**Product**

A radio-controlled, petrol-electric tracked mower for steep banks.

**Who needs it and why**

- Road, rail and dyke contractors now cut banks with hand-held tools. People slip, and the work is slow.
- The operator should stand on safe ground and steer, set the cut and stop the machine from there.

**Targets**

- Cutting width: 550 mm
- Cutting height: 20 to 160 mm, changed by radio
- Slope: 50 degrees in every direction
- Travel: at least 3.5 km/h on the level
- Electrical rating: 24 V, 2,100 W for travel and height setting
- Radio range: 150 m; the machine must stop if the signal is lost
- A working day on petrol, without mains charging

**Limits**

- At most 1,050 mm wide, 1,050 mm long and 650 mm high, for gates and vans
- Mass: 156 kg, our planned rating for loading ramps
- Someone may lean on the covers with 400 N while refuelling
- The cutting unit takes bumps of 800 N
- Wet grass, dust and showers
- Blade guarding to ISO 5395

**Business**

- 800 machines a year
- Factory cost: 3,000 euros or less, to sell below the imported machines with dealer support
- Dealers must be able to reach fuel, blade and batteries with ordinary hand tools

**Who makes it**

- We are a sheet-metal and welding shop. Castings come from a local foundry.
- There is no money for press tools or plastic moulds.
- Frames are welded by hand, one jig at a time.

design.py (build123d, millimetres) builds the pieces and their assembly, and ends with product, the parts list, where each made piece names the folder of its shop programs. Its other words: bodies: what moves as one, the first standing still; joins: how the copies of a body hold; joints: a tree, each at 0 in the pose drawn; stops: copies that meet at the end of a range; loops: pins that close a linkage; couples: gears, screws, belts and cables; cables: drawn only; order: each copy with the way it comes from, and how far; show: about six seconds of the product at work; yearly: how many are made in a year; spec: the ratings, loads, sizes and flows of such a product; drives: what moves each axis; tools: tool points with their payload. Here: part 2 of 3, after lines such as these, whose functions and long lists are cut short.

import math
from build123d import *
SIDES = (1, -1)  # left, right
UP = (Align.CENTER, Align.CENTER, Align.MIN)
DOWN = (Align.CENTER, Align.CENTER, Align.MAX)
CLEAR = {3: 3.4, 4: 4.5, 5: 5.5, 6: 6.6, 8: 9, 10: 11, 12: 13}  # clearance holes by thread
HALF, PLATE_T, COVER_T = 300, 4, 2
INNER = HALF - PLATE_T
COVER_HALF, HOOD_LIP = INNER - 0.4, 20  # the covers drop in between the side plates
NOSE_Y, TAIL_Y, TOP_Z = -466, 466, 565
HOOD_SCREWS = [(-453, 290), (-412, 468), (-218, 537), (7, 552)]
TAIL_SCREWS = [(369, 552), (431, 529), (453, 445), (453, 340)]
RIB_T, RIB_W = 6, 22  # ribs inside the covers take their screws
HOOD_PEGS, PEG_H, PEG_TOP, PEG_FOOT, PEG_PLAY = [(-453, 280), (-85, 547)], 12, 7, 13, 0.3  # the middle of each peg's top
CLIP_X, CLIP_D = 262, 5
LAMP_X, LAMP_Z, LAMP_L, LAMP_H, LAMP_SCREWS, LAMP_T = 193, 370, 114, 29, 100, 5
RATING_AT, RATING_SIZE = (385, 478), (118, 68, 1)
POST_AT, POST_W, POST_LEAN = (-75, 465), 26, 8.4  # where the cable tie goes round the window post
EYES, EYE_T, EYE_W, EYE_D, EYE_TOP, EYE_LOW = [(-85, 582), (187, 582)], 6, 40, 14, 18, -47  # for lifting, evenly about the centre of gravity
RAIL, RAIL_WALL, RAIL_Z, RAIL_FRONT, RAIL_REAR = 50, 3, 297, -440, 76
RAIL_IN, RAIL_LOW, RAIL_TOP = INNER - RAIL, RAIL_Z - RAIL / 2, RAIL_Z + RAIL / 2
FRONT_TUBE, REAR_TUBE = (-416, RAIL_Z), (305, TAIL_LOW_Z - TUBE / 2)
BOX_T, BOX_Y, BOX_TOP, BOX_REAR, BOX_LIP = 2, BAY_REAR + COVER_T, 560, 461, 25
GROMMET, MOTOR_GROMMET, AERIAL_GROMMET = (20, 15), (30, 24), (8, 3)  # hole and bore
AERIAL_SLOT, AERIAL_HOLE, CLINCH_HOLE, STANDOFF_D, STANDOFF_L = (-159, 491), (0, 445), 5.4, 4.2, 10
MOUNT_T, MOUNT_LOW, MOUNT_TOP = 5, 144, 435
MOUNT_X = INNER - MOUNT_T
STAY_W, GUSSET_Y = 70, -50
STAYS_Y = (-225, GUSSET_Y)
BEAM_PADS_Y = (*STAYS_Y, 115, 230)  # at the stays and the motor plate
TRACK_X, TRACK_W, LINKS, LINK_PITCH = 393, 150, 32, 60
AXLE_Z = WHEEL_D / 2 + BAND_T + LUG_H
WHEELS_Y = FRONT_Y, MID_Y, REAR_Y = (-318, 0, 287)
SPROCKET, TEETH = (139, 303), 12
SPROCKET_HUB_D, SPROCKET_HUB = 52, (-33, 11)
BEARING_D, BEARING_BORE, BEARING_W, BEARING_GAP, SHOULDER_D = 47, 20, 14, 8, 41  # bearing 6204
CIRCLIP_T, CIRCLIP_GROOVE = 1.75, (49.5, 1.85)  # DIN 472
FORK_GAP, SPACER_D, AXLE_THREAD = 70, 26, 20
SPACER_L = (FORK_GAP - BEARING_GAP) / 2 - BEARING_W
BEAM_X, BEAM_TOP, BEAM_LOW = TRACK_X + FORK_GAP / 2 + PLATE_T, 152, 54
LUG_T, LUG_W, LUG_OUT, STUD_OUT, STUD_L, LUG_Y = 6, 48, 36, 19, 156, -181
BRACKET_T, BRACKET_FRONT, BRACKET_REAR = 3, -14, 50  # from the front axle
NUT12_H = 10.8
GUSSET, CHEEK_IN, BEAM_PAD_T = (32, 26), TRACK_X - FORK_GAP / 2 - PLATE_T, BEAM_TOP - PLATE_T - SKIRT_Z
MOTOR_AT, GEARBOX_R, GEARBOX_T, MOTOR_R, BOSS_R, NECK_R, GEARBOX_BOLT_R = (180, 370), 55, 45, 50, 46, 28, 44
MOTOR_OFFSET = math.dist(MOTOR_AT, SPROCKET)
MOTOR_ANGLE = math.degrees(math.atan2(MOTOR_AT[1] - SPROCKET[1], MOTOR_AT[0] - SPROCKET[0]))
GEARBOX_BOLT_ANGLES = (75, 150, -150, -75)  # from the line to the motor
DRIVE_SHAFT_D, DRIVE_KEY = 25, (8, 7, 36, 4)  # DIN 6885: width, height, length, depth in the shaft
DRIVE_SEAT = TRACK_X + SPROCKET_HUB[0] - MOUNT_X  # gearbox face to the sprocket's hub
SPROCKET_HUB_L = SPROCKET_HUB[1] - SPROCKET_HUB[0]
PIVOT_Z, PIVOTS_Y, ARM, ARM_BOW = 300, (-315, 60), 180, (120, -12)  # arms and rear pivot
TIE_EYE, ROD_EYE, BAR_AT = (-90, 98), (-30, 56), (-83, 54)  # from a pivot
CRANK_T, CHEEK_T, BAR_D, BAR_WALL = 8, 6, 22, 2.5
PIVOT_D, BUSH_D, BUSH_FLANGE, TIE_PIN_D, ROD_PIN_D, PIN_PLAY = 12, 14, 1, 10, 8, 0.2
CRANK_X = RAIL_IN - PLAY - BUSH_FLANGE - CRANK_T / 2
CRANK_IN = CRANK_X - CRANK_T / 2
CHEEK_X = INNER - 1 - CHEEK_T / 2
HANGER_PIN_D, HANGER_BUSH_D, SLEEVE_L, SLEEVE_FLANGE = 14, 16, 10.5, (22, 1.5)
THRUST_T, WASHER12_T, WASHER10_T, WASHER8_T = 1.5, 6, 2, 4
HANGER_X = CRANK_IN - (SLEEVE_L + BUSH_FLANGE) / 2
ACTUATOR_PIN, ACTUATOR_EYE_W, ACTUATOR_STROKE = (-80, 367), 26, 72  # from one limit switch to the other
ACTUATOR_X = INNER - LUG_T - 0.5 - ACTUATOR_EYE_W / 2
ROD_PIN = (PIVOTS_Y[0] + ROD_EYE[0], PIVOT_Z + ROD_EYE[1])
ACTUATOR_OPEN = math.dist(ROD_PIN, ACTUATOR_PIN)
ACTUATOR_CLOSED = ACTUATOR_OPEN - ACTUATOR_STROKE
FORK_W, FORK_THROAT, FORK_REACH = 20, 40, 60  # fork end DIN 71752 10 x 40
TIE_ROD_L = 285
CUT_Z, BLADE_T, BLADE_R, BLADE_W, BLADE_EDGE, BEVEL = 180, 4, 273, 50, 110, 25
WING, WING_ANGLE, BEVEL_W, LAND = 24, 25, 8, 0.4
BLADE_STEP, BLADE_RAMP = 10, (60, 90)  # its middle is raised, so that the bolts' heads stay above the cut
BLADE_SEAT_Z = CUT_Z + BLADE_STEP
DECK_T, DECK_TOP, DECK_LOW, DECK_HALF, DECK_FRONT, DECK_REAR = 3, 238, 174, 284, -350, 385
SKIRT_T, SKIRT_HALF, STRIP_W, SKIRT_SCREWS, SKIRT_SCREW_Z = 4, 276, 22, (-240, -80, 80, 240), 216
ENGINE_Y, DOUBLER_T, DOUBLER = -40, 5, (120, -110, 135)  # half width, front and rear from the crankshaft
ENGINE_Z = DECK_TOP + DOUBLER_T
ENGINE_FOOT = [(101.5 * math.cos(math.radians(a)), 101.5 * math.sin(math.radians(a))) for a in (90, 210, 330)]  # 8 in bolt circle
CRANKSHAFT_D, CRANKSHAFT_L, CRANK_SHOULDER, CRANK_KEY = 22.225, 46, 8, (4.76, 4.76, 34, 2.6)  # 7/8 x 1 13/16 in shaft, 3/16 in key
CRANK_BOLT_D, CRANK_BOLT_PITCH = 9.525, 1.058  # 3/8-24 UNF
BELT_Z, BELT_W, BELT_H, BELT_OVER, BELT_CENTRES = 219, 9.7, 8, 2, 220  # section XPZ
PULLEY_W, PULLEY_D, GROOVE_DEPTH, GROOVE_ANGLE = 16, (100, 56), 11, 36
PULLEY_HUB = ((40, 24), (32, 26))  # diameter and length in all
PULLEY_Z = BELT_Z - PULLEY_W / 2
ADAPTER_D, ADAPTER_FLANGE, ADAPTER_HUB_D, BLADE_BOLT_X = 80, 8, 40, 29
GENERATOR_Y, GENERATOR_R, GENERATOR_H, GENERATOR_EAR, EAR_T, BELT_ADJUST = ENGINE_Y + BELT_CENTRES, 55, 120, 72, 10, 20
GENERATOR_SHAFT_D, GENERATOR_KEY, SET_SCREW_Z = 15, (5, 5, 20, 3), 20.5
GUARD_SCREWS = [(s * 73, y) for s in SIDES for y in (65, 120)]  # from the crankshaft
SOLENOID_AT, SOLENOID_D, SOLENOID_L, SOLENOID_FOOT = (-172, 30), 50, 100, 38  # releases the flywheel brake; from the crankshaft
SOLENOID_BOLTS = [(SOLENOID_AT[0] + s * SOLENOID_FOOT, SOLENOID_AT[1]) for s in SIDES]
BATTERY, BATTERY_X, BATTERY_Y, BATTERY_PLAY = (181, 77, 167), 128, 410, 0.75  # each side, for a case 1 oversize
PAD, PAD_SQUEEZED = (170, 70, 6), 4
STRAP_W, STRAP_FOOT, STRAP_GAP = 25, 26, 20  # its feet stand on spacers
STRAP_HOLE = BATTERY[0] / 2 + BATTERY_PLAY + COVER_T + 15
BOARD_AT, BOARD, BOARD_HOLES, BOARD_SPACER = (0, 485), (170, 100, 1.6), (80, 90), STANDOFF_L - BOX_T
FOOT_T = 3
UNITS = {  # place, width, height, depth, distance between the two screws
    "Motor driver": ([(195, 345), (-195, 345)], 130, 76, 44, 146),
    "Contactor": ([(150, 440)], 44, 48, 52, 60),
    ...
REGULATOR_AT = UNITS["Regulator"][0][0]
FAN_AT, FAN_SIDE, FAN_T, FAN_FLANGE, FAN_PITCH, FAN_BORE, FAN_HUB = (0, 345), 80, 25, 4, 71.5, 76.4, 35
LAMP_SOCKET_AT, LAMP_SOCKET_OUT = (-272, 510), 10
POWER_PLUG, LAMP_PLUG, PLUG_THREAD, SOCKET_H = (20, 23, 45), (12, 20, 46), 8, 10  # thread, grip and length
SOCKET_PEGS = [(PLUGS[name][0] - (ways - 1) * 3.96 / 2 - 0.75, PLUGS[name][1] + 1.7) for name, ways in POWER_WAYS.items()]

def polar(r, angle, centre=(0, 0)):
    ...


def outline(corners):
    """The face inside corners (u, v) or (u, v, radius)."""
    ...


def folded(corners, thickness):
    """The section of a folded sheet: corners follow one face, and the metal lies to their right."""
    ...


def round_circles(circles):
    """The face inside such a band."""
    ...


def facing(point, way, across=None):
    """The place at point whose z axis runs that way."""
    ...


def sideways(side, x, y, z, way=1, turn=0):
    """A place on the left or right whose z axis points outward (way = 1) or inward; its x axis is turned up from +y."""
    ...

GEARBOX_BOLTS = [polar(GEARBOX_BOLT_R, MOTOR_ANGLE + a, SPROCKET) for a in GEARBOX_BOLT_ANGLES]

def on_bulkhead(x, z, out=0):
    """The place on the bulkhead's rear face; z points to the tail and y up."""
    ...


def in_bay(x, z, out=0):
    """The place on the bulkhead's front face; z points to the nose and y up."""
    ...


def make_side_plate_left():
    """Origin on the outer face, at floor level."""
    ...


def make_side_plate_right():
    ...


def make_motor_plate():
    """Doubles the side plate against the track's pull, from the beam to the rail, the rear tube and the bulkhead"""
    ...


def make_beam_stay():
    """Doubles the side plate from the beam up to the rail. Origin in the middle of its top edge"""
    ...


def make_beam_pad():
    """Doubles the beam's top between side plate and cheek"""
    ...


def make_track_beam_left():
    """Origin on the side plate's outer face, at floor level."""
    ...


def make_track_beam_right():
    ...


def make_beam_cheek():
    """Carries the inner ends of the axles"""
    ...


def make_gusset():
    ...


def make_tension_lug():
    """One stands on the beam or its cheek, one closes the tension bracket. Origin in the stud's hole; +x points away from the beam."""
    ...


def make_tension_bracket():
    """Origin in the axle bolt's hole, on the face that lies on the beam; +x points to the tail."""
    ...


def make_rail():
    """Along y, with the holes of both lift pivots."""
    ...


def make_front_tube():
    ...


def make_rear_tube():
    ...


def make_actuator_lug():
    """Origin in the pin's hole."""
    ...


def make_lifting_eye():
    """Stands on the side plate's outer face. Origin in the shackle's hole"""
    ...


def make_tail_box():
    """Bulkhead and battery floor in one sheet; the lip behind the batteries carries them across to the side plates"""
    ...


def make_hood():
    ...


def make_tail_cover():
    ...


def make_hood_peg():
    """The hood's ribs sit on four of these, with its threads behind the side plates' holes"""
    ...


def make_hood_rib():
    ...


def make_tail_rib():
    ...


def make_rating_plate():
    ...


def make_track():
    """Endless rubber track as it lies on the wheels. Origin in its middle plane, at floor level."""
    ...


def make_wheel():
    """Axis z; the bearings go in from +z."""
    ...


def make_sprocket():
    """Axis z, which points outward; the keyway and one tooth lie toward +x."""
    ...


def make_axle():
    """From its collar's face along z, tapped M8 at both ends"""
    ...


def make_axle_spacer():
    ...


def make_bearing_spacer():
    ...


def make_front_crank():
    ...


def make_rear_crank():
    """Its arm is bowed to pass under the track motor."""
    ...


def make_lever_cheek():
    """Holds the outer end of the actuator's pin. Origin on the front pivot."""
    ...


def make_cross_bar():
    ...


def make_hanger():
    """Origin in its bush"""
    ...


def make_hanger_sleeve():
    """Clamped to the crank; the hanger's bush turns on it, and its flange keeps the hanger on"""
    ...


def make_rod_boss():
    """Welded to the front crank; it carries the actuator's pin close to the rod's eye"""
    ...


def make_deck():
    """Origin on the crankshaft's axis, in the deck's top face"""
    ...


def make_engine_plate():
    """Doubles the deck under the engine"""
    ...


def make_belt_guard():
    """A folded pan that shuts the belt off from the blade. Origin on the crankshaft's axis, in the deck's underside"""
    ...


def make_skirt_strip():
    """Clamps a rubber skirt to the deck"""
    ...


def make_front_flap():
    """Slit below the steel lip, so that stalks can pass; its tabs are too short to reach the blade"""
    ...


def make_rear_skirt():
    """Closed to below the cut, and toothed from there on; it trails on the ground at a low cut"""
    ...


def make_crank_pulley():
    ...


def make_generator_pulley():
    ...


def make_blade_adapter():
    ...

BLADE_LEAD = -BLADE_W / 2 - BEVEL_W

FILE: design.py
def make_blade(ground=True):
    """Along x, its edges at z = 0; it turns clockwise from above"""
    half, root, r = BLADE_W / 2, BLADE_R - BLADE_EDGE, 2 * BLADE_T
    end = [(root - 16, -half), (root, BLADE_LEAD), (BLADE_R, BLADE_LEAD), (BLADE_R, half - 6), (root, half - 6), (root - 20, half, 10)]
    step = [(BLADE_R, 0), (BLADE_RAMP[1], 0, r + BLADE_T), (BLADE_RAMP[0], BLADE_STEP, r)]
    with BuildPart() as wing:
        with BuildSketch(Plane.YZ.offset(root + 6)):
            add(folded([(half - 6, BLADE_T), (half - 1, BLADE_T, r), polar(WING, WING_ANGLE, (half - 1, BLADE_T))], BLADE_T))
        extrude(amount=BLADE_EDGE - 10)
    with BuildPart() as bevel:
        with BuildSketch(Plane.YZ.offset(root - 30)):
            Polygon((BLADE_LEAD, LAND), (BLADE_LEAD + (BLADE_T - LAND) / math.tan(math.radians(BEVEL)), BLADE_T), (BLADE_LEAD, BLADE_T), align=None)
        extrude(amount=BLADE_EDGE + 40)
    with BuildPart() as blade:
        with BuildSketch():
            add(outline(end + [(-x, -y, *rest) for x, y, *rest in end]))
            Circle(10 / 2, mode=Mode.SUBTRACT)
            with GridLocations(2 * BLADE_BOLT_X, 0, 2, 1):
                Circle(CLEAR[8] / 2, mode=Mode.SUBTRACT)
        extrude(amount=BLADE_STEP + BLADE_T)
        with BuildSketch(Plane.XZ):
            add(folded(step + [(-x, *rest) for x, *rest in step[::-1]], BLADE_T))
        extrude(amount=BLADE_W, both=True, mode=Mode.INTERSECT)
        with PolarLocations(0, 2):
            add(wing.part)
            if ground:
                add(bevel.part, mode=Mode.SUBTRACT)
    return blade.part


# ---------------------------------------------------------------- electrics

def make_battery_strap():
    """Origin on the floor of the tail box"""
    half, ear = (size / 2 + BATTERY_PLAY + COVER_T for size in BATTERY[:2])
    top, t = PAD_SQUEEZED + BATTERY[2] + COVER_T, COVER_T
    with BuildPart() as strap:
        with BuildSketch(Plane.XZ):
            foot = STRAP_GAP + t
            add(folded([(-half - STRAP_FOOT, foot), (-half, foot, t), (-half, top, 2 * t), (half, top, 2 * t), (half, foot, t), (half + STRAP_FOOT, foot)], t))
        extrude(amount=STRAP_W / 2, both=True)
        with BuildSketch(Plane.YZ):  # two ears hold the battery fore and aft
            add(folded([(-ear, top - 22), (-ear, top, 2 * t), (ear, top, 2 * t), (ear, top - 22)], t))
        extrude(amount=20, both=True)
        with GridLocations(2 * STRAP_HOLE, 0, 2, 1):
            Cylinder(CLEAR[6] / 2, foot, align=UP, mode=Mode.SUBTRACT)
    return strap.part


PAD_CORNERS = [(a * PAD[0] / 2, b * PAD[1] / 2) for a, b in ((1, -1), (1, 1), (-1, 1), (-1, -1))]


def make_battery_pad():
    """Squeezed by a third, it presses the battery up against its strap"""
    with BuildPart() as pad:
        with BuildSketch():
            add(outline(PAD_CORNERS))
        extrude(amount=PAD[2])
    return pad.part


def make_control_board():
    """Reads the receiver and its own tilt sensor, commands the motor drivers and carries the relays"""
    with BuildPart() as board:
        with BuildSketch():
            Rectangle(*BOARD[:2])
            with GridLocations(*BOARD_HOLES, 3, 2):
                Circle(3.2 / 2, mode=Mode.SUBTRACT)
            with Locations(*SOCKET_PEGS):
                Circle(1.45 / 2, mode=Mode.SUBTRACT)
        extrude(amount=BOARD[2])
    return board.part


# ---------------------------------------------------------------- bought units

def shaft_keyseat(d, key, z):
    """The seat of a round-ended key toward +x, about the height z."""
    with BuildPart() as seat:
        with BuildSketch(Plane.YZ.offset(d / 2 - key[3])):
            with Locations((0, z)):
                SlotOverall(key[2], key[0], rotation=90)
        extrude(amount=key[1])
    return seat.part


def make_key(key):
    with BuildPart() as part:
        with BuildSketch(Plane.YZ):
            SlotOverall(key[2], key[0], rotation=90)
        extrude(amount=key[1])
    return part.part


def make_gearbox():
    """Origin on the output axis, in the mounting face; z points outward and x to the motor."""
    with BuildPart() as case:
        with BuildSketch():
            add(round_circles([(0, 0, GEARBOX_R), (MOTOR_OFFSET, 0, MOTOR_R + 2)]))
        extrude(amount=-GEARBOX_T)
        chamfer(case.edges().group_by(Axis.Z)[0], 2)
        with Locations((MOTOR_OFFSET, 0)):
            Cylinder(BOSS_R, MOUNT_T + 12, align=UP)
        fillet(case.edges().group_by(Axis.Z)[-1], 3)
        Cylinder(NECK_R, DRIVE_SEAT - 4, align=UP)
        chamfer(case.edges().group_by(Axis.Z)[-1], 1)
        with Locations((0, 0, 10 - GEARBOX_T)):
            Cylinder(15.05, 2 * DRIVE_SEAT, align=UP, mode=Mode.SUBTRACT)
        with Locations(*[polar(GEARBOX_BOLT_R, a) for a in GEARBOX_BOLT_ANGLES]):
            Hole(4, 20)
    return case.part


MOTOR_L, BRAKE_L, MOTOR_GLAND = 135, 28, 35


def make_track_motor():
    """Finned can with the brake on its end; origin in its face on the gearbox, the can along -z."""
    with BuildPart() as motor:
        Cylinder(MOTOR_R, MOTOR_L, align=DOWN)
        with Locations((0, 0, -MOTOR_L / 2)), PolarLocations(MOTOR_R, 18, 10):
            Box(8, 7, MOTOR_L - 30, mode=Mode.SUBTRACT)
        with Locations((0, 0, -MOTOR_L)):
            Cylinder(MOTOR_R - 8, BRAKE_L, align=DOWN)
        fillet(motor.edges().group_by(Axis.Z)[0], 5)
        with Locations(facing((MOTOR_R - 5, 0, -MOTOR_GLAND), (1, 0, 0))):
            Cylinder(9, 15, align=UP)
    return motor.part


def make_output_shaft():
    end = DRIVE_SEAT + SPROCKET_HUB_L - 1
    with BuildPart() as shaft:
        with BuildSketch(Plane.XZ):
            Polygon((0, 10.1 - GEARBOX_T), (15, 10.1 - GEARBOX_T), (15, DRIVE_SEAT), (DRIVE_SHAFT_D / 2 - 0.01, DRIVE_SEAT), (DRIVE_SHAFT_D / 2 - 0.01, end - 0.5),
                    (DRIVE_SHAFT_D / 2 - 0.5, end), (6, end), (6, end + 20), (5, end + 21), (0, end + 21), align=None)
        revolve(axis=Axis.Z)
        add(shaft_keyseat(DRIVE_SHAFT_D, DRIVE_KEY, DRIVE_SEAT + SPROCKET_HUB_L / 2 - 1), mode=Mode.SUBTRACT)
    return shaft.part


ACT_NECK, ACT_GEAR, ACT_END, ACT_OFFSET, ACT_ROD_D = 14, 26, 176, 40, 20


def make_actuator_housing():
    """Origin in the rear pin, which lies along y; the rod points to +z and the motor lies at +x."""
    with BuildPart() as housing:
        with BuildSketch(Plane.XY.offset(ACT_NECK)):
            with Locations((ACT_OFFSET / 2, 0)):
                RectangleRounded(ACT_OFFSET + 44, 38, 12)
        extrude(amount=ACT_GEAR)
        with BuildSketch(Plane.XZ):
            add(outline([(-9, ACT_NECK), (-9, -9, 8), (9, -9, 8), (9, ACT_NECK)]))
            Circle((ROD_PIN_D + PIN_PLAY) / 2, mode=Mode.SUBTRACT)
        extrude(amount=ACTUATOR_EYE_W / 2, both=True)
        with BuildSketch(Plane.XY.offset(ACT_NECK + ACT_GEAR)):
            RectangleRounded(34, 32, 4)
            with GridLocations(17, 32, 2, 2), Locations((0, 0)):
                Rectangle(2, 2, mode=Mode.SUBTRACT)
            Circle(ACT_ROD_D / 2 + 0.1, mode=Mode.SUBTRACT)
        extrude(amount=ACT_END - 10 - ACT_NECK - ACT_GEAR)
        with Locations(facing((ACT_OFFSET + 20, 0, ACT_NECK + ACT_GEAR / 2), (1, 0, 0))):
            Cylinder(5, 8, align=UP)
    return housing.part


def make_actuator_cap():
    with BuildPart() as cap:
        with BuildSketch(Plane.XY.offset(ACT_END - 10)):
            RectangleRounded(35, 33, 4)
            Circle(ACT_ROD_D / 2 + 0.1, mode=Mode.SUBTRACT)
        extrude(amount=8)
        with Locations((0, 0, ACT_END - 2)), GridLocations(25, 23, 2, 2):
            Cylinder(2.75, 2, align=UP)
    return cap.part


def make_actuator_motor():
    with BuildPart() as motor:
        with Locations((ACT_OFFSET, 0, ACT_NECK + ACT_GEAR)):
            Cylinder(19, 72, align=UP)
        fillet(motor.edges().group_by(Axis.Z)[-1], 3)
        with Locations((ACT_OFFSET, 0, ACT_NECK + ACT_GEAR + 72)):
            Cylinder(6, 3, align=UP)
    return motor.part


def make_actuator_rod():
    """Origin in its pin."""
    length = ACTUATOR_CLOSED - ACT_NECK - ACT_GEAR - 1
    with BuildPart() as rod:
        with BuildSketch(Plane.XZ):
            Polygon((0, 9), (7, 9), (9, 7), (9, -14), (ACT_ROD_D / 2, -14), (ACT_ROD_D / 2, -length), (0, -length), align=None)
        revolve(axis=Axis.Z)
        Cylinder((ROD_PIN_D + PIN_PLAY) / 2, ACT_ROD_D, rotation=(90, 0, 0), mode=Mode.SUBTRACT)
    return rod.part


CASE_H, SHROUD_H, STARTER_AT = 135, 205, (62, 100)
BRAKE_X, BRAKE_LEVER_Y, BRAKE_STOP_Y, BRAKE_Z = -118, 10, 55, 115
EARTH_STUD, STOP_TERMINAL = (-32, 94, 47), (0, 98, 113)  # their tips


def make_engine_block():
    """Origin on the crankshaft, in the mounting face; the cylinder points to -y"""
    with BuildPart() as block:
        with BuildSketch():
            Circle(92)
            with Locations(*ENGINE_FOOT):
                Circle(15)
        extrude(amount=28)
        Cylinder(88, CASE_H, align=UP)
        with Locations((0, -60, 82)):
            Box(76, 150, 76, align=(Align.CENTER, Align.MAX, Align.CENTER))
        with Locations((0, -142, 82)), GridLocations(0, 11, 1, 9):  # cooling fins
            Box(108, 4, 104)
        with BuildSketch(Plane.XZ.offset(205)):  # rocker cover
            with Locations((0, 82)):
                RectangleRounded(84, 84, 14)
        extrude(amount=28, taper=8)
        with Locations(facing((30, -160, 100), (1, 0, 0)), facing((-30, -160, 100), (-1, 0, 0))):  # inlet and exhaust
            Cylinder(16, 55, align=UP)
        with Locations((128, 5, 125)):  # carburettor with its bowl
            Box(50, 56, 34)
            Cylinder(22, 48, align=DOWN)
        with Locations(facing((80, 5, 118), (1, 0, 0))):
            Cylinder(13, 30, align=UP)
        with Locations((*STARTER_AT, 45)):  # starter motor
            Cylinder(31, CASE_H - 45, align=UP)
        with Locations(facing((STARTER_AT[0] + 28, STARTER_AT[1], 100), (1, 0, 0))):
            Cylinder(5, 12, align=UP)
        with Locations(*[(BRAKE_X + 22, y, BRAKE_Z) for y in (BRAKE_LEVER_Y, BRAKE_STOP_Y)]):  # the flywheel brake's lever and its cable's stop
            Box(64, 4, 16)
        with Locations(*[facing(tip, (0, 1, 0)) for tip in (EARTH_STUD, STOP_TERMINAL)]):
            Cylinder(4, 16, align=DOWN)
        Cylinder(15.05, CASE_H - 10, align=UP, mode=Mode.SUBTRACT)
        with Locations(*ENGINE_FOOT):
            Cylinder(4, 22, align=UP, mode=Mode.SUBTRACT)
    return block.part


def make_engine_shroud():
    with BuildPart() as shroud:
        for z, r, nose in ((CASE_H, 100, 62), (SHROUD_H - 25, 100, 60), (SHROUD_H, 92, 40)):
            with BuildSketch(Plane.XY.offset(z)):
                add(round_circles([(0, 0, r), (0, -130, nose)]))
        loft(ruled=True)
    return shroud.part


def make_recoil_starter():
    with BuildPart() as cover:
        with BuildSketch(Plane.XZ):
            add(outline([(0, SHROUD_H), (88, SHROUD_H), (80, SHROUD_H + 48, 14), (0, SHROUD_H + 52)]))
        revolve(axis=Axis.Z)
        with Locations((0, 0, SHROUD_H + 42)), PolarLocations(62, 24):
            Box(34, 6, 12, align=UP, mode=Mode.SUBTRACT)
        with Locations(facing((-75, 30, SHROUD_H + 24), (-1, 0, 0))):  # pull handle
            Cylinder(7, 40, align=UP)
        with Locations((-120, 30, SHROUD_H + 24)):
            Cylinder(9, 76, rotation=(90, 0, 0))
    return cover.part


def make_fuel_tank():
    with BuildPart() as tank:
        with BuildSketch(Plane.XY.offset(CASE_H)):
            add(outline([(-165, 45, 15), (-165, 150, 40), (165, 150, 40), (165, 45, 15)]))
        extrude(amount=78)
        fillet(tank.edges().group_by(Axis.Z)[-1], 12)
        with Locations((0, 0, CASE_H)):
            Cylinder(101, 80, align=UP, mode=Mode.SUBTRACT)
        with Locations((118, 108, CASE_H + 78)):  # filler neck and cap
            Cylinder(22, 14, align=UP)
        with Locations((118, 108, CASE_H + 90)):
            Cylinder(30, 28, align=UP)
        fillet(tank.edges().group_by(Axis.Z)[-1], 4)
    return tank.part


def make_air_cleaner():
    with BuildPart() as cleaner:
        with Locations((146, -108, 130)):
            Box(78, 170, 104)
        fillet(cleaner.edges(), 12)
        with Locations((146, -108, 150)):  # the lid's rim
            Box(82, 150, 5)
        with Locations(facing((85, -160, 100), (1, 0, 0))):
            Cylinder(16, 30, align=UP)
    return cleaner.part


def make_silencer():
    with BuildPart() as silencer:
        with Locations((-140, -160, 108)):
            Box(110, 165, 120)
        fillet(silencer.edges(), 14)
        with BuildSketch(Plane.XZ.offset(242.5)):  # louvres of the heat guard
            with Locations((-140, 108)), GridLocations(40, 13, 2, 7):
                SlotOverall(32, 6)
        extrude(amount=-4, mode=Mode.SUBTRACT)
    return silencer.part


SOLENOID_Z, SOLENOID_NOSE = FOOT_T + SOLENOID_D / 2, 15


def make_brake_solenoid():
    """Origin under its foot; the plunger lies inside, and the Bowden cable leaves its nose toward +y"""
    with BuildPart() as solenoid:
        with Locations(facing((0, 0, SOLENOID_Z), (0, 1, 0))):
            Cylinder(SOLENOID_D / 2, SOLENOID_L)
            chamfer(solenoid.edges().filter_by(GeomType.CIRCLE), 2)
            Cylinder(8, SOLENOID_L / 2 + SOLENOID_NOSE, align=UP)
        Box(30, 40, SOLENOID_Z, align=UP)
        with BuildSketch():
            RectangleRounded(2 * SOLENOID_FOOT + 16, 40, 5)
            with GridLocations(2 * SOLENOID_FOOT, 0, 2, 1):
                Circle(CLEAR[6] / 2, mode=Mode.SUBTRACT)
        extrude(amount=FOOT_T)
        with Locations((0, 30, SOLENOID_Z)):  # the lead's gland
            Cylinder(5, SOLENOID_D / 2 + 6, align=UP)
    return solenoid.part


CRANK_KEY_Z = -(CRANK_SHOULDER + CRANKSHAFT_L) / 2


def make_crankshaft():
    r = CRANKSHAFT_D / 2 - 0.01
    with BuildPart() as shaft:
        with BuildSketch(Plane.XZ):
            Polygon((0, CASE_H - 10.1), (15, CASE_H - 10.1), (15, -CRANK_SHOULDER), (r, -CRANK_SHOULDER), (r, 1 - CRANKSHAFT_L), (r - 1, -CRANKSHAFT_L),
                    (CRANK_BOLT_D / 2, -CRANKSHAFT_L), (CRANK_BOLT_D / 2, 28 - CRANKSHAFT_L), (0, 28 - CRANKSHAFT_L), align=None)
        revolve(axis=Axis.Z)
        add(shaft_keyseat(CRANKSHAFT_D, CRANK_KEY, CRANK_KEY_Z), mode=Mode.SUBTRACT)
    return shaft.part


def make_generator():
    """Origin on its shaft, in the mounting face"""
    with BuildPart() as case:
        Cylinder(GENERATOR_R, GENERATOR_H, align=UP)
        fillet(case.edges().group_by(Axis.Z)[-1], 10)
        with Locations((0, 0, GENERATOR_H / 2)), PolarLocations(GENERATOR_R, 20, 9):
            Box(10, 8, 76, mode=Mode.SUBTRACT)
        with BuildSketch():
            SlotCenterToCenter(2 * GENERATOR_EAR, 24)
            with GridLocations(2 * GENERATOR_EAR, 0, 2, 1):
                Circle(CLEAR[8] / 2, mode=Mode.SUBTRACT)
        extrude(amount=EAR_T)
        with Locations((0, -25, GENERATOR_H)):
            Cylinder(8, 10, align=UP)
        Cylinder(10.05, GENERATOR_H - 15, align=UP, mode=Mode.SUBTRACT)
        with Locations((0, 0, GENERATOR_H / 2)):
            Cylinder(28.5, 60.2, mode=Mode.SUBTRACT)
    return case.part


GENERATOR_KEY_Z = PULLEY_Z + PULLEY_HUB[1][1] / 2 - DECK_TOP


def make_generator_rotor():
    r, end, shoulder = GENERATOR_SHAFT_D / 2 - 0.01, PULLEY_Z - DECK_TOP, PULLEY_Z + PULLEY_HUB[1][1] - DECK_TOP
    with BuildPart() as rotor:
        with BuildSketch(Plane.XZ):
            Polygon((0, GENERATOR_H - 15.1), (10, GENERATOR_H - 15.1), (10, shoulder), (r, shoulder), (r, end + 0.5), (r - 0.5, end), (0, end), align=None)
        revolve(axis=Axis.Z)
        with Locations((0, 0, GENERATOR_H / 2)):
            Cylinder(28, 60)
        add(shaft_keyseat(GENERATOR_SHAFT_D, GENERATOR_KEY, GENERATOR_KEY_Z), mode=Mode.SUBTRACT)
    return rotor.part


def make_v_belt():
    """Round the crankshaft at the origin and the generator on +y."""
    narrow = BELT_W / 2 - BELT_H * math.tan(math.radians(GROOVE_ANGLE / 2))
    path = round_circles([(0, 0, PULLEY_D[0] / 2), (0, BELT_CENTRES, PULLEY_D[1] / 2)]).outer_wire()
    run = path.edges().filter_by(GeomType.LINE).sort_by(Axis.X)[-1]
    way = run % 0.5 * math.copysign(1, -(run % 0.5).Y)
    with BuildPart() as belt:
        with BuildSketch(Plane(origin=run @ 0, x_dir=(-way.Y, way.X, 0), z_dir=way)):
            Polygon((BELT_OVER, -BELT_W / 2), (BELT_OVER, BELT_W / 2), (BELT_OVER - BELT_H, narrow), (BELT_OVER - BELT_H, -narrow), align=None)
        sweep(path=path)
    return belt.part


TERMINAL = (76, -26, 6)  # from the middle of the battery's top


def make_battery():
    with BuildPart() as battery:
        Box(*BATTERY, align=UP)
        chamfer(battery.edges().group_by(Axis.Z)[-1], 2)
        with Locations((0, TERMINAL[1], BATTERY[2])), GridLocations(2 * TERMINAL[0], 0, 2, 1):
            Cylinder(7, TERMINAL[2], align=UP)
    return battery.part


STUD_H = 12


def unit_socket(name):
    """The mouth of a finned unit's socket, in the unit."""
    return Pos(16 - UNITS[name][1] / 2, 0, UNITS[name][3] + SOCKET_H)


def unit_stud(name, side):
    """The tip of a finned unit's plus (side = 1) or minus stud, in the unit."""
    return Pos(UNITS[name][1] / 2 + STUD_H, side * (UNITS[name][2] / 2 - 16), UNITS[name][3] - 12)


def make_unit(name, fins=0, studs=0):
    """An electrical unit on a foot with two screw holes: finned, with two studs at one end and a socket at the other, or with studs on its front."""
    _, width, height, depth, screws = UNITS[name]
    with BuildPart() as unit:
        with BuildSketch():
            RectangleRounded(screws + 12, min(height, 30), 4)
            with GridLocations(screws, 0, 2, 1):
                Circle(CLEAR[4] / 2, mode=Mode.SUBTRACT)
        extrude(amount=FOOT_T)
        with BuildSketch():
            RectangleRounded(width, height, min(width, height) / 2 - 2 if studs else 3)
        extrude(amount=depth)
        if fins:
            with Locations((14, 0, depth)), GridLocations((width - 32) / fins, 0, fins, 1):
                Box(5, height, 10, align=DOWN, mode=Mode.SUBTRACT)
            with Locations(*[unit_stud(name, s) * Rot(0, 90, 0) for s in SIDES]):
                Cylinder(4, STUD_H, align=DOWN)
            with Locations(unit_socket(name)):
                Cylinder(POWER_PLUG[0] / 2 + 3, SOCKET_H, align=DOWN)
                Hole(POWER_PLUG[0] / 2, SOCKET_H)
        if studs:
            with Locations((0, 0, depth)), GridLocations((width - 16) / (studs - 1), 0, studs, 1):
                Cylinder(4, STUD_H, align=UP)
    return unit.part


def make_plug(thread_d, grip, length):
    """A keyed cable plug whose ring screws into its socket. Origin in the socket's mouth."""
    with BuildPart() as plug:
        Cylinder(thread_d / 2, PLUG_THREAD, align=DOWN)
        Cylinder(grip / 2, 14, align=UP)
        Cylinder(grip / 2 - 1, length, align=UP)
        chamfer(plug.edges().group_by(Axis.Z)[0] + plug.edges().group_by(Axis.Z)[-1], 1)
    return plug.part


def make_lamp_socket():
    """Origin on its flange, which lies behind the bulkhead; the plug comes from +z."""
    with BuildPart() as socket:
        Cylinder(10, 3, align=DOWN)
        Cylinder(5, 13, align=DOWN)
        Cylinder(8, LAMP_SOCKET_OUT, align=UP)
        with Locations((0, 0, LAMP_SOCKET_OUT)):
            Hole(LAMP_PLUG[0] / 2, PLUG_THREAD + 1)
    return socket.part


def make_fan_frame():
    """Origin in the outlet's face; the air comes from +z, and the lead leaves toward -y."""
    with BuildPart() as frame:
        with BuildSketch(Plane.XY, Plane.XY.offset(FAN_T - FAN_FLANGE)):
            RectangleRounded(FAN_SIDE, FAN_SIDE, 3.5)
            with GridLocations(FAN_PITCH, FAN_PITCH, 2, 2):
                Circle(4.3 / 2, mode=Mode.SUBTRACT)
        extrude(amount=FAN_FLANGE)
        Cylinder(FAN_SIDE / 2 - 0.2, FAN_T, align=UP)
        Hole(FAN_BORE / 2)
        with BuildSketch():  # the motor's base on its struts
            Circle(FAN_HUB / 2)
            with PolarLocations(0, 2, 0, 180):
                Rectangle(FAN_BORE + 1, 4)
        extrude(amount=3)
    return frame.part


def make_fan_rotor():
    low, high = 3.4, FAN_T - 0.5
    with BuildPart() as vane:
        with BuildSketch(Plane.YZ.offset(FAN_HUB / 2 - 3)):
            with Locations((0, (low + high) / 2)):
                Rectangle(22, 1.2, rotation=55)
        extrude(amount=(FAN_BORE - FAN_HUB) / 2 + 0.5)
    with BuildPart() as rotor:
        with Locations((0, 0, low)):
            Cylinder(FAN_HUB / 2, high - low, align=UP)
        fillet(rotor.edges().group_by(Axis.Z)[-1], 1.5)
        with PolarLocations(0, 7):
            add(vane.part)
    return rotor.part


def make_lamp_body():
    """Origin in the face that lies on the hood; z points forward."""
    lens = make_lamp_lens()
    with BuildPart() as body:
        with BuildSketch():
            RectangleRounded(LAMP_L, LAMP_H, 8)
            with GridLocations(LAMP_SCREWS, 0, 2, 1):
                Circle(CLEAR[4] / 2, mode=Mode.SUBTRACT)
        extrude(amount=LAMP_T)
        Cylinder(4.5, 6, align=DOWN)
        add(lens, mode=Mode.SUBTRACT)
    return body.part


def make_lamp_lens():
    with BuildPart() as lens:
        with BuildSketch(Plane.XY.offset(LAMP_T - 3)):  # its rim lies under the bezel
            SlotOverall(LAMP_SCREWS - 8, LAMP_H - 3)
        extrude(amount=1.5)
        with BuildSketch(Plane.XY.offset(LAMP_T - 3)):
            SlotOverall(LAMP_SCREWS - 11, LAMP_H - 6)
        extrude(amount=8)
        fillet(lens.edges().group_by(Axis.Z)[-1], 3)
        with Locations((0, 0, LAMP_T + 5)), GridLocations(12.5, 0, 6, 1):  # one optic for each LED
            Cone(5.5, 3, 1.5, align=UP)
    return lens.part


SWITCH_DEPTH = 30


def make_switch(d, head, rise):
    """A panel switch or socket: origin under its head, the threaded barrel along -z."""
    with BuildPart() as switch:
        Cylinder(head / 2, rise - 1, align=UP)
        chamfer(switch.edges().group_by(Axis.Z)[-1], 1)
        Cylinder(d / 2 - 2, rise, align=UP)
        Cylinder(d / 2, 15, align=DOWN)
        Cylinder(d / 2 - 1, SWITCH_DEPTH, align=DOWN)
    return switch.part


def make_grommet(hole, bore):
    with BuildPart() as grommet:
        with BuildSketch(Plane.XZ):
            r = hole / 2
            add(outline([(bore / 2, 2), (r + 2.5, 2, 1.5), (r + 2.5, 0), (r, 0), (r, -BOX_T), (r + 1.5, -BOX_T), (r - 0.5, -BOX_T - 4), (bore / 2, -BOX_T - 4)]))
        revolve(axis=Axis.Z)
    return grommet.part


CLIP_EYE = 9


def make_cable_clip():
    """Its barb shows on the hood, and its strap is closed round the lamp cable under it."""
    r = CLIP_D / 2 - 0.1
    with BuildPart() as clip:
        with BuildSketch(Plane.XZ):
            Polygon((0, 8), (1.5, 8), (r + 0.7, 0.1), (r, 0.1), (r, -COVER_T - 0.1), (5, -COVER_T - 0.1), (5, -COVER_T - 2), (0, -COVER_T - 2), align=None)
        revolve(axis=Axis.Z)
        with Locations(facing((0, 0, -CLIP_EYE), (0, 1, 0))):
            Cylinder(5.5, 4)
            Cylinder(4, 4, mode=Mode.SUBTRACT)
    return clip.part


def make_cable_tie():
    """Closed round a window post and the actuator's cable behind it. Origin in the post's middle; z runs along the post and +x outward."""
    half, side = POST_W / 2, PLATE_T / 2
    with BuildPart() as tie:
        with BuildSketch():
            for grow, mode in ((1.3, Mode.ADD), (0.1, Mode.SUBTRACT)):
                add(round_circles([(side, half, grow), (side, -half, grow), (-side, -half, grow), (-side - 3, 0, 3 + grow), (-side, half, grow)]), mode=mode)
        extrude(amount=3.6 / 2, both=True)
        with Locations((-side - 9, 0, 0)):
            Box(5, 5, 6)
    return tie.part


# ---------------------------------------------------------------- standard parts

FLANGED = {5: (8, 5.4, 11.8), 6: (10, 6.6, 14.2), 8: (13, 8.1, 18), CRANK_BOLT_D: (14.3, 8.4, 22)}  # across flats, height, flange


def hexagon(flats, height, flange=0):
    with BuildPart() as head:
        with BuildSketch():
            RegularPolygon(flats / 2, 6, major_radius=False)
        extrude(amount=height)
        Cone(0.475 * flats + 1.732 * height, 0.475 * flats, height, align=UP, mode=Mode.INTERSECT)
        if flange:
            Cylinder(flange / 2, 1.2, align=UP)
            with Locations((0, 0, 1.2)):
                Cone(flange / 2, flats / 2, 0.22 * (flange - flats), align=UP)
    return head.part


def make_flange_bolt(d, length):
    head = hexagon(*FLANGED[d])
    with BuildPart() as bolt:
        add(head)
        Cylinder(d / 2, length, align=DOWN)
        chamfer(bolt.edges().group_by(Axis.Z)[0], d / 10)
    return bolt.part


def make_nut(d, flats, height, flange=0):
    blank = hexagon(flats, height, flange)
    with BuildPart() as nut:
        add(blank)
        Hole(d / 2)
    return nut.part


def make_lock_nut(d, flats, height, collar):
    """With a nylon insert in its collar."""
    blank = hexagon(flats, height)
    with BuildPart() as nut:
        add(blank)
        with Locations((0, 0, height)):
            Cone(0.47 * flats, 0.4 * flats, collar, align=UP)
        Hole(d / 2)
    return nut.part


def make_clinch_nut():
    with BuildPart() as nut:
        Cylinder(7.9 / 2, 2, align=UP)
        Cylinder(CLINCH_HOLE / 2, 0.9, align=DOWN)
        Hole(4 / 2)
    return nut.part


def make_pan_screw(d, length):
    with BuildPart() as screw:
        Cylinder(d if d > 3 else 2.8, 0.78 * d, align=UP)
        fillet(screw.edges().group_by(Axis.Z)[-1], 0.4 * d)
        with Locations((0, 0, 0.78 * d)), PolarLocations(0, 2, 0, 180):
            Box(d, d / 5, 0.4 * d, align=DOWN, mode=Mode.SUBTRACT)
        Cylinder(d / 2, length, align=DOWN)
    return screw.part


def make_rod(d, length):
    with BuildPart() as rod:
        Cylinder(d / 2, length, align=DOWN)
        chamfer(rod.edges().filter_by(GeomType.CIRCLE), d / 10)
    return rod.part


def make_ring(outside, bore, height):
    with BuildPart() as ring:
        Cylinder(outside / 2, height, align=UP)
        Hole(bore / 2)
    return ring.part


def make_bearing_outer():
    with BuildPart() as ring:
        Cylinder(BEARING_D / 2, BEARING_W, align=UP)
        chamfer(ring.edges().filter_by(GeomType.CIRCLE), 0.5)
        Hole(28.7 / 2)
    return ring.part


def make_circlip():
    with BuildPart() as clip:
        with BuildSketch():
            Circle(CIRCLIP_GROOVE[0] / 2)
            with Locations((1, 0)):
                Circle(21.3, mode=Mode.SUBTRACT)
            with PolarLocations(20.5, 2, -20, 80):
                Circle(3.5)
                Circle(1.25, mode=Mode.SUBTRACT)
            with Locations((23, 0)):
                Rectangle(12, 8, mode=Mode.SUBTRACT)
        extrude(amount=CIRCLIP_T)
    return clip.part


def make_bush(bore, seat):
    with BuildPart() as bush:
        Cylinder(seat / 2 + 3, BUSH_FLANGE, align=UP)
        Cylinder((seat + 0.08) / 2, CRANK_T, align=DOWN)  # oversize for its reamed seat
        Cylinder((bore + 0.05) / 2, 3 * CRANK_T, mode=Mode.SUBTRACT)
    return bush.part


CLEVIS = {8: (14, 3, 2, 3.5), 10: (18, 4, 3.2, 4.5), 12: (20, 4, 3.2, 5.5)}  # ISO 2341: head, its height, cross hole, hole to end
PIVOT_PIN_L, TIE_PIN_L, ROD_PIN_L, LUG_PIN_L = 80, 30, 70, 55  # each cross hole lies 1.6 or more clear of its washer


def make_clevis_pin(d, length):
    head, height, hole, end = CLEVIS[d]
    with BuildPart() as pin:
        Cylinder(head / 2, height, align=UP)
        Cylinder(d / 2 - 0.03, length, align=DOWN)
        chamfer(pin.edges().group_by(Axis.Z)[0] + pin.edges().group_by(Axis.Z)[-1], 1)
        with Locations((0, 0, end - length)):
            Cylinder(hole / 2, d, rotation=(0, 90, 0), mode=Mode.SUBTRACT)
    return pin.part


def make_split_pin(d):
    """Through a pin of diameter d along z at the origin; its eye lies toward +x, and its legs are opened."""
    wire = CLEVIS[d][2] - 0.3
    with BuildPart() as pin:
        Cylinder(wire / 2, d + 2, rotation=(0, 90, 0))
        with BuildSketch():
            with Locations((d / 2 + wire + 0.3, 0)):
                Circle(wire)
                Circle(wire / 2, mode=Mode.SUBTRACT)
            for s in SIDES:
                with Locations(Location((-d / 2 - 0.6, 0), 180 + s * 55)):
                    Rectangle(d / 2, wire / 2, align=(Align.MIN, Align.CENTER))
        extrude(amount=0.4 * wire, both=True)
    return pin.part


def make_fork_end():
    """Origin in its pin, which lies along z; the shank points to +x."""
    with BuildPart() as fork:
        with BuildSketch():
            add(outline([(-12, -FORK_W / 2, 8), (FORK_THROAT + 6, -FORK_W / 2), (FORK_THROAT + 6, FORK_W / 2), (-12, FORK_W / 2, 8)]))
            Circle(TIE_PIN_D / 2 + 0.02, mode=Mode.SUBTRACT)
        extrude(amount=FORK_W / 2, both=True)
        with Locations(facing((FORK_REACH, 0, 0), (1, 0, 0))):
            Cylinder(9, 15, align=DOWN)
            Hole(5, 21)
        Box(2 * FORK_THROAT, FORK_W, FORK_W / 2, mode=Mode.SUBTRACT)
    return fork.part


# ---------------------------------------------------------------- places

WHEELS = [(s, y) for s in SIDES for y in WHEELS_Y]  # 1 to 3 on the left from the front, 4 to 6 on the right
PIVOTS = [(s, y) for s in SIDES for y in PIVOTS_Y]  # left front, left rear, right front, right rear
TENSIONERS = [(s, way) for s in SIDES for way in (1, -1)]
BEAM_FACE, STUD_END = {1: BEAM_X, -1: CHEEK_IN}, FRONT_Y + BRACKET_REAR
LUGS_X = (INNER - LUG_T / 2, 2 * ACTUATOR_X - INNER + LUG_T / 2)
TIE_Y, TIE_Z = [y + TIE_EYE[0] for y in PIVOTS_Y], PIVOT_Z + TIE_EYE[1]
TIE_HEAD_X = CRANK_X + FORK_W / 2
ACTUATOR_WAY = Vector(0, ROD_PIN[0] - ACTUATOR_PIN[0], ROD_PIN[1] - ACTUATOR_PIN[1]).normalized()
ACTUATOR_UP = Vector(0, ACTUATOR_WAY.Z, -ACTUATOR_WAY.Y)
LEVER, LEVER_BASE = math.hypot(*ROD_EYE), math.dist((PIVOTS_Y[0], PIVOT_Z), ACTUATOR_PIN)

LEVER_UP, LEVER_DOWN = (math.degrees(math.acos((LEVER ** 2 + LEVER_BASE ** 2 - length ** 2) / (2 * LEVER * LEVER_BASE))) for length in (ACTUATOR_OPEN, ACTUATOR_CLOSED))
LIFT_SWING = LEVER_UP - LEVER_DOWN
ENGINE, GENERATOR = Pos(0, ENGINE_Y, ENGINE_Z), Pos(0, GENERATOR_Y, DECK_TOP)
DECK_UNDER = DECK_TOP - DECK_T
SKIRT_FACES = ((-1, DECK_FRONT), (1, DECK_REAR))
DOWNWARD, UPWARD, FORWARD, BACKWARD = (0, 0, -1), (0, 0, 1), (0, -1, 0), (0, 1, 0)
# Each clevis pin: side, y, z, x of its head's seat, diameter, length
PIVOT_PINS = [(s, y, PIVOT_Z, HALF, PIVOT_D, PIVOT_PIN_L) for s, y in PIVOTS]
TIE_PINS = [(s, y, TIE_Z, TIE_HEAD_X, TIE_PIN_D, TIE_PIN_L) for s in SIDES for y in TIE_Y]
ROD_PINS = [(s, *ROD_PIN, CHEEK_X + CHEEK_T / 2, ROD_PIN_D, ROD_PIN_L) for s in SIDES]
LUG_PINS = [(s, *ACTUATOR_PIN, HALF, ROD_PIN_D, LUG_PIN_L) for s in SIDES]


def pin_places(pins):
    return [sideways(s, x, y, z, turn=90) for s, y, z, x, d, length in pins]


def split_pin_places(pins):
    return [sideways(s, x - length + CLEVIS[d][3], y, z, turn=90) for s, y, z, x, d, length in pins]


def actuator_place(side, out=0):
    return facing(Vector(side * ACTUATOR_X, *ACTUATOR_PIN) + ACTUATOR_WAY * out, ACTUATOR_WAY, ACTUATOR_UP)


def gearbox_place(side):
    return sideways(side, MOUNT_X, *SPROCKET, turn=MOTOR_ANGLE)


def motor_place(side):
    return sideways(side, MOUNT_X - GEARBOX_T, *MOTOR_AT, turn=90)


def on_wheel(side, y, out=0):
    return sideways(side, TRACK_X + out, y, AXLE_Z)


def on_stud(side, way, y, along=1):
    """A place on the outer (way = 1) or inner tension stud; z runs along it and x away from the beam."""
    return facing((side * (BEAM_FACE[way] + way * STUD_OUT), y, AXLE_Z), (0, along, 0), (side * way, 0, 0))


def on_sprocket(side, out=0):
    return sideways(side, TRACK_X + out, *SPROCKET, turn=90)


def on_nose(x, out=0):
    return facing((x, NOSE_Y - out, LAMP_Z), FORWARD, (1, 0, 0))


def on_post(side):
    return facing((side * (HALF - PLATE_T / 2), *POST_AT), (0, *polar(1, 90 + POST_LEAN)), (side, 0, 0))


def on_lip(way, y, out=0, x=0):
    return facing((x, y + way * out, SKIRT_SCREW_Z), (0, way, 0), (-way, 0, 0))


FLIP = Rot(180, 0, 0)
DRIVERS = [on_bulkhead(*at) * Rot(0, 0, turn) for at, turn in zip(UNITS["Motor driver"][0], (0, 180))]  # their studs lie inboard
REGULATOR, FAN, SOLENOID = in_bay(*REGULATOR_AT), on_bulkhead(*FAN_AT, FAN_T) * FLIP, Pos(SOLENOID_AT[0], ENGINE_Y + SOLENOID_AT[1], DECK_TOP)
POWER_SOCKETS = [*(place * unit_socket("Motor driver") for place in DRIVERS), REGULATOR * unit_socket("Regulator")]
LAMP_SOCKET = in_bay(*LAMP_SOCKET_AT, -BOX_T)
LAMP_BOLTS = [s * LAMP_X + e * LAMP_SCREWS / 2 for s in SIDES for e in SIDES]
STRAP_BOLTS = [(s * BATTERY_X + e * STRAP_HOLE, BATTERY_Y) for s in SIDES for e in SIDES]
BEARING_SEATS = (-BEARING_GAP / 2 - BEARING_W, BEARING_GAP / 2)

if __name__ == "__main__":
    gusset, tension_lug, rail, cheek, actuator_lug = make_gusset(), make_tension_lug(), make_rail(), make_beam_cheek(), make_actuator_lug()
    hood_rib, tail_rib, track, wheel, sprocket, axle = make_hood_rib(), make_tail_rib(), make_track(), make_wheel(), make_sprocket(), make_axle()
    axle_spacer, bearing_spacer, bracket, circlip = make_axle_spacer(), make_bearing_spacer(), make_tension_bracket(), make_circlip()
    bearing_outer, bearing_inner = make_bearing_outer(), make_ring(28.6, BEARING_BORE, BEARING_W)
    gearbox, track_motor, output_shaft, drive_key = make_gearbox(), make_track_motor(), make_output_shaft(), make_key(DRIVE_KEY)
    front_crank, rear_crank, lever_cheek, hanger, hanger_sleeve = make_front_crank(), make_rear_crank(), make_lever_cheek(), make_hanger(), make_hanger_sleeve()
    housing, cap, lift_motor, piston = make_actuator_housing(), make_actuator_cap(), make_actuator_motor(), make_actuator_rod()
    bush, hanger_bush, stay, beam_pad, peg = make_bush(PIVOT_D, BUSH_D), make_bush(HANGER_PIN_D, HANGER_BUSH_D), make_beam_stay(), make_beam_pad(), make_hood_peg()
    fork, tie_rod, tension_stud, strip = make_fork_end(), make_rod(10, TIE_ROD_L), make_rod(12, STUD_L), make_skirt_strip()
    battery, strap, driver, grommet, clip = make_battery(), make_battery_strap(), make_unit("Motor driver", fins=8), make_grommet(*GROMMET), make_cable_clip()
    lamp_body, lamp_lens, button, strap_spacer = make_lamp_body(), make_lamp_lens(), make_switch(16, 19, 3), make_ring(15, 6.4, STRAP_GAP)
    motor_plate, rod_boss, pad, cable_tie, lifting_eye = make_motor_plate(), make_rod_boss(), make_battery_pad(), make_cable_tie(), make_lifting_eye()
    motor_grommet, power_plug, washer10 = make_grommet(*MOTOR_GROMMET), make_plug(*POWER_PLUG), make_ring(20, 10.5, WASHER10_T)
    bolt5, bolt6_short, bolt6, bolt6_long = make_flange_bolt(5, 10), make_flange_bolt(6, 10), make_flange_bolt(6, 16), make_flange_bolt(6, 30)
    bolt8_short, bolt8, bolt8_long = make_flange_bolt(8, 12), make_flange_bolt(8, 20), make_flange_bolt(8, 25)
    nut4, nut6, nut8, nut10, nut12 = make_lock_nut(4, 7, 3.2, 1.8), make_nut(6, 10, 6, 14.2), make_nut(8, 13, 8, 17.9), make_nut(10, 16, 5), make_nut(12, 18, NUT12_H)
    lock_nut, clinch_nut, nut16, nut22 = make_lock_nut(12, 18, NUT12_H, 3.6), make_clinch_nut(), make_nut(16, 19, 3), make_nut(22, 25, 3)
    screw3, screw4, screw4_long, standoff = make_pan_screw(3, 6), make_pan_screw(4, 8), make_pan_screw(4, 14), make_ring(STANDOFF_D, 3, STANDOFF_L)
    washer8, washer12, wide_washer, thrust = make_ring(21, 8.4, WASHER8_T), make_ring(30, 13, WASHER12_T), make_ring(37, 13, 3), make_ring(24, 12.25, THRUST_T)
    pivot_pin, tie_pin = make_clevis_pin(PIVOT_D, PIVOT_PIN_L), make_clevis_pin(TIE_PIN_D, TIE_PIN_L)
    rod_pin, lug_pin = make_clevis_pin(ROD_PIN_D, ROD_PIN_L), make_clevis_pin(ROD_PIN_D, LUG_PIN_L)
    split8, split10, split12 = make_split_pin(8), make_split_pin(10), make_split_pin(12)
    assembly = Compound(children=[
        Pos(HALF, 0, 0) * make_side_plate_left(),  # Side plate left-1
        Pos(-HALF, 0, 0) * make_side_plate_right(),  # Side plate right-1
        Pos(HALF, 0, 0) * make_track_beam_left(),  # Track beam left-1
        Pos(-HALF, 0, 0) * make_track_beam_right(),  # Track beam right-1
        *[Pos(s * (CHEEK_IN + PLATE_T / 2), 0, 0) * cheek for s in SIDES],  # Beam cheek
        *[facing((s * HALF, GUSSET_Y, BEAM_TOP), (0, -s, 0), (s, 0, 0)) * gusset for s in SIDES],  # Gusset
        *[on_stud(*at, LUG_Y) * tension_lug for at in TENSIONERS],  # Tension lug
        *[Pos(s * (INNER - RAIL / 2), 0, RAIL_Z) * rail for s in SIDES],  # Rail
        *[Pos(s * x, *ACTUATOR_PIN) * actuator_lug for s in SIDES for x in LUGS_X],  # Actuator lug
        *[Pos(s * (INNER - MOUNT_T / 2), 0, 0) * motor_plate for s in SIDES],  # Motor plate
        *[Pos(s * (INNER - MOUNT_T / 2), y, RAIL_LOW) * stay for s in SIDES for y in STAYS_Y],  # Beam stay
        *[Pos(s * (HALF + CHEEK_IN) / 2, y, BEAM_TOP - PLATE_T) * beam_pad for s in SIDES for y in BEAM_PADS_Y],  # Beam pad
        *[Pos(s * (INNER - RIB_T / 2), *at) * peg for s in SIDES for at in HOOD_PEGS],  # Hood peg
        *[Pos(s * (HALF + EYE_T / 2), *at) * lifting_eye for s in SIDES for at in EYES],  # Lifting eye
        Pos(0, *FRONT_TUBE) * make_front_tube(),  # Front tube-1
        Pos(0, *REAR_TUBE) * make_rear_tube(),  # Rear tube-1
        Pos(0, 0, 0) * make_tail_box(),  # Tail box-1
        Pos(0, 0, 0) * make_hood(),  # Hood-1
        *[Pos(s * (COVER_HALF - RIB_T / 2), 0, 0) * hood_rib for s in SIDES],  # Hood rib
        Pos(0, 0, 0) * make_tail_cover(),  # Tail cover-1
        *[Pos(s * (COVER_HALF - RIB_T / 2), 0, 0) * tail_rib for s in SIDES],  # Tail rib
        *[sideways(s, HALF, *at) * bolt6_short for s in SIDES for at in HOOD_SCREWS + TAIL_SCREWS],  # Cover bolt
        sideways(1, HALF, *RATING_AT) * make_rating_plate(),  # Rating plate-1

        *[Pos(s * TRACK_X, 0, 0) * track for s in SIDES],  # Track
        *[on_wheel(*at) * wheel for at in WHEELS],  # Wheel
        *[on_wheel(*at, seat) * bearing_outer for at in WHEELS for seat in BEARING_SEATS],  # Bearing outer ring
        *[on_wheel(*at, seat) * bearing_inner for at in WHEELS for seat in BEARING_SEATS],  # Bearing inner ring
        *[on_wheel(*at, BEARING_GAP / 2 + BEARING_W + 0.05) * circlip for at in WHEELS],  # Circlip
        *[on_wheel(*at, -FORK_GAP / 2) * axle for at in WHEELS],  # Axle
        *[on_wheel(*at, -BEARING_GAP / 2) * bearing_spacer for at in WHEELS],  # Bearing spacer
        *[on_wheel(*at, FORK_GAP / 2 - SPACER_L) * axle_spacer for at in WHEELS],  # Axle spacer
        *[sideways(s, BEAM_FACE[way] + way * BRACKET_T * (y == FRONT_Y), y, AXLE_Z, way) * bolt8 for way in (-1, 1) for s, y in WHEELS],  # Axle bolt
        *[sideways(s, BEAM_FACE[way], FRONT_Y, AXLE_Z, way) * bracket for s, way in TENSIONERS],  # Tension bracket
        *[on_stud(*at, STUD_END + LUG_T / 2) * tension_lug for at in TENSIONERS],  # Tension lug
        *[on_stud(*at, STUD_END - 4, -1) * tension_stud for at in TENSIONERS],  # Tension stud
        *[on_stud(*at, LUG_Y + e * LUG_T / 2, e) * nut12 for at in TENSIONERS for e in (-1, 1)],  # Tension nut

        *[gearbox_place(s) * gearbox for s in SIDES],  # Gearbox
        *[motor_place(s) * track_motor for s in SIDES],  # Track motor
        *[on_sprocket(s, MOUNT_X - TRACK_X) * output_shaft for s in SIDES],  # Output shaft
        *[sideways(s, HALF, *at) * bolt8_long for s in SIDES for at in GEARBOX_BOLTS],  # Gearbox bolt
        *[on_sprocket(s, sum(SPROCKET_HUB) / 2 - 1) * Pos(DRIVE_SHAFT_D / 2 - DRIVE_KEY[3], 0, 0) * drive_key for s in SIDES],  # Drive key
        *[on_sprocket(s) * sprocket for s in SIDES],  # Sprocket
        *[on_sprocket(s, SPROCKET_HUB[1]) * wide_washer for s in SIDES],  # Sprocket washer
        *[on_sprocket(s, SPROCKET_HUB[1] + 3) * lock_nut for s in SIDES],  # Sprocket nut

        *[Pos(s * CRANK_X, PIVOTS_Y[0], PIVOT_Z) * front_crank for s in SIDES],  # Front crank
        *[Pos(s * CRANK_X, PIVOTS_Y[1], PIVOT_Z) * rear_crank for s in SIDES],  # Rear crank
        *[Pos(s * CHEEK_X, PIVOTS_Y[0], PIVOT_Z) * lever_cheek for s in SIDES],  # Lever cheek
        Pos(0, PIVOTS_Y[0] + BAR_AT[0], PIVOT_Z + BAR_AT[1]) * make_cross_bar(),  # Cross bar-1
        *[sideways(s, CRANK_X + CRANK_T / 2, y, PIVOT_Z) * bush for s, y in PIVOTS],  # Bush
        *[sideways(s, HANGER_X + CRANK_T / 2, y + ARM, PIVOT_Z) * hanger_bush for s, y in PIVOTS],  # Hanger bush
        *[sideways(s, CRANK_X + CRANK_T / 2, *ROD_PIN) * rod_boss for s in SIDES],  # Rod boss
        *[sideways(s, CRANK_IN - 0.2, y, PIVOT_Z, -1) * thrust for s, y in PIVOTS],  # Thrust washer
        *[sideways(s, CRANK_IN - 0.2 - THRUST_T, y, PIVOT_Z, -1) * washer12 for s, y in PIVOTS],  # Pivot washer
        *[sideways(s, CRANK_IN - SLEEVE_L, y + ARM, PIVOT_Z) * hanger_sleeve for s, y in PIVOTS],  # Hanger sleeve
        *[sideways(s, CRANK_IN - SLEEVE_L - SLEEVE_FLANGE[1], y + ARM, PIVOT_Z, -1) * bolt8 for s, y in PIVOTS],  # Hanger bolt
        *[place * pivot_pin for place in pin_places(PIVOT_PINS)],  # Pivot pin
        *[place * split12 for place in split_pin_places(PIVOT_PINS)],  # Pivot split pin
        *[facing((s * CRANK_X, sum(TIE_Y) / 2 - TIE_ROD_L / 2, TIE_Z), FORWARD) * tie_rod for s in SIDES],  # Tie rod
        *[sideways(s, CRANK_X, y, TIE_Z, turn=turn) * fork for s in SIDES for y, turn in zip(TIE_Y, (0, 180))],  # Fork end
        *[facing((s * CRANK_X, y + e * FORK_REACH, TIE_Z), (0, e, 0), UPWARD) * nut10 for s in SIDES for y, e in zip(TIE_Y, SIDES)],  # Tie nut
        *[place * tie_pin for place in pin_places(TIE_PINS)],  # Tie pin
        *[sideways(s, TIE_HEAD_X - FORK_W - 0.1, y, TIE_Z, -1) * washer10 for s in SIDES for y in TIE_Y],  # Tie washer
        *[place * split10 for place in split_pin_places(TIE_PINS)],  # Tie split pin
        *[actuator_place(s) * housing for s in SIDES],  # Actuator housing
        *[actuator_place(s) * cap for s in SIDES],  # Actuator cap
        *[actuator_place(s) * lift_motor for s in SIDES],  # Actuator motor
        *[actuator_place(s, ACTUATOR_OPEN) * piston for s in SIDES],  # Actuator rod
        *[place * rod_pin for place in pin_places(ROD_PINS)],  # Rod pin
        *[place * lug_pin for place in pin_places(LUG_PINS)],  # Lug pin
        *[sideways(s, x - 0.1, *at, -1) * washer8 for x, at in ((CRANK_IN, ROD_PIN), (LUGS_X[1] - LUG_T / 2, ACTUATOR_PIN)) for s in SIDES],  # Actuator washer
        *[place * split8 for place in split_pin_places(ROD_PINS + LUG_PINS)],  # Actuator split pin

        Pos(0, ENGINE_Y, DECK_TOP) * make_deck(),  # Deck-1
        Pos(0, ENGINE_Y, DECK_TOP) * make_engine_plate(),  # Engine plate-1
        *[Pos(s * HANGER_X, y + ARM, PIVOT_Z) * hanger for s, y in PIVOTS],  # Hanger
        on_lip(*SKIRT_FACES[0]) * make_front_flap(),  # Front flap-1
        on_lip(*SKIRT_FACES[1]) * make_rear_skirt(),  # Rear skirt-1
        *[on_lip(*lip, SKIRT_T) * strip for lip in SKIRT_FACES],  # Skirt strip
        *[on_lip(*lip, SKIRT_T + COVER_T, x) * bolt6 for lip in SKIRT_FACES for x in SKIRT_SCREWS],  # Skirt bolt
        *[on_lip(*lip, -DECK_T, x) * FLIP * nut6 for lip in SKIRT_FACES for x in SKIRT_SCREWS],  # Skirt nut
        ENGINE * make_engine_block(),  # Engine block-1
        ENGINE * make_engine_shroud(),  # Engine shroud-1
        ENGINE * make_recoil_starter(),  # Recoil starter-1
        ENGINE * make_fuel_tank(),  # Fuel tank-1
        ENGINE * make_air_cleaner(),  # Air cleaner-1
        ENGINE * make_silencer(),  # Silencer-1
        ENGINE * make_crankshaft(),  # Crankshaft-1
        *[Pos(x, ENGINE_Y + y, DECK_UNDER) * FLIP * bolt8_long for x, y in ENGINE_FOOT],  # Engine bolt
        ENGINE * Pos(CRANKSHAFT_D / 2 - CRANK_KEY[3], 0, CRANK_KEY_Z) * make_key(CRANK_KEY),  # Crank key-1
        Pos(0, ENGINE_Y, PULLEY_Z) * make_crank_pulley(),  # Crank pulley-1
        Pos(0, ENGINE_Y, BLADE_SEAT_Z + BLADE_T) * make_blade_adapter(),  # Blade adapter-1
        Pos(0, ENGINE_Y, CUT_Z) * Rot(0, 0, 90) * make_blade(),  # Blade-1
        Pos(0, ENGINE_Y, BLADE_SEAT_Z) * FLIP * make_flange_bolt(CRANK_BOLT_D, 25.4),  # Crank bolt-1
        *[Pos(0, ENGINE_Y + s * BLADE_BOLT_X, BLADE_SEAT_Z) * FLIP * bolt8_short for s in SIDES],  # Blade bolt
        GENERATOR * make_generator(),  # Generator-1
        GENERATOR * make_generator_rotor(),  # Generator rotor-1
        *[GENERATOR * Pos(s * GENERATOR_EAR, 0, EAR_T) * bolt8_long for s in SIDES],  # Generator bolt
        *[GENERATOR * Pos(s * GENERATOR_EAR, 0, -DECK_T) * FLIP * nut8 for s in SIDES],  # Generator nut
        GENERATOR * Pos(GENERATOR_SHAFT_D / 2 - GENERATOR_KEY[3], 0, GENERATOR_KEY_Z) * make_key(GENERATOR_KEY),  # Generator key-1
        Pos(0, GENERATOR_Y, PULLEY_Z) * make_generator_pulley(),  # Generator pulley-1
        facing((-GENERATOR_SHAFT_D / 2 - 8, GENERATOR_Y, PULLEY_Z + SET_SCREW_Z), (-1, 0, 0)) * make_rod(6, 8),  # Set screw-1
        Pos(0, ENGINE_Y, BELT_Z) * make_v_belt(),  # V-belt-1
        Pos(0, ENGINE_Y, DECK_UNDER) * make_belt_guard(),  # Belt guard-1
        *[Pos(x, ENGINE_Y + y, DECK_UNDER - COVER_T) * FLIP * bolt5 for x, y in GUARD_SCREWS],  # Guard bolt
        SOLENOID * make_brake_solenoid(),  # Brake solenoid-1
        *[Pos(x, ENGINE_Y + y, DECK_TOP + FOOT_T) * bolt6 for x, y in SOLENOID_BOLTS],  # Solenoid bolt
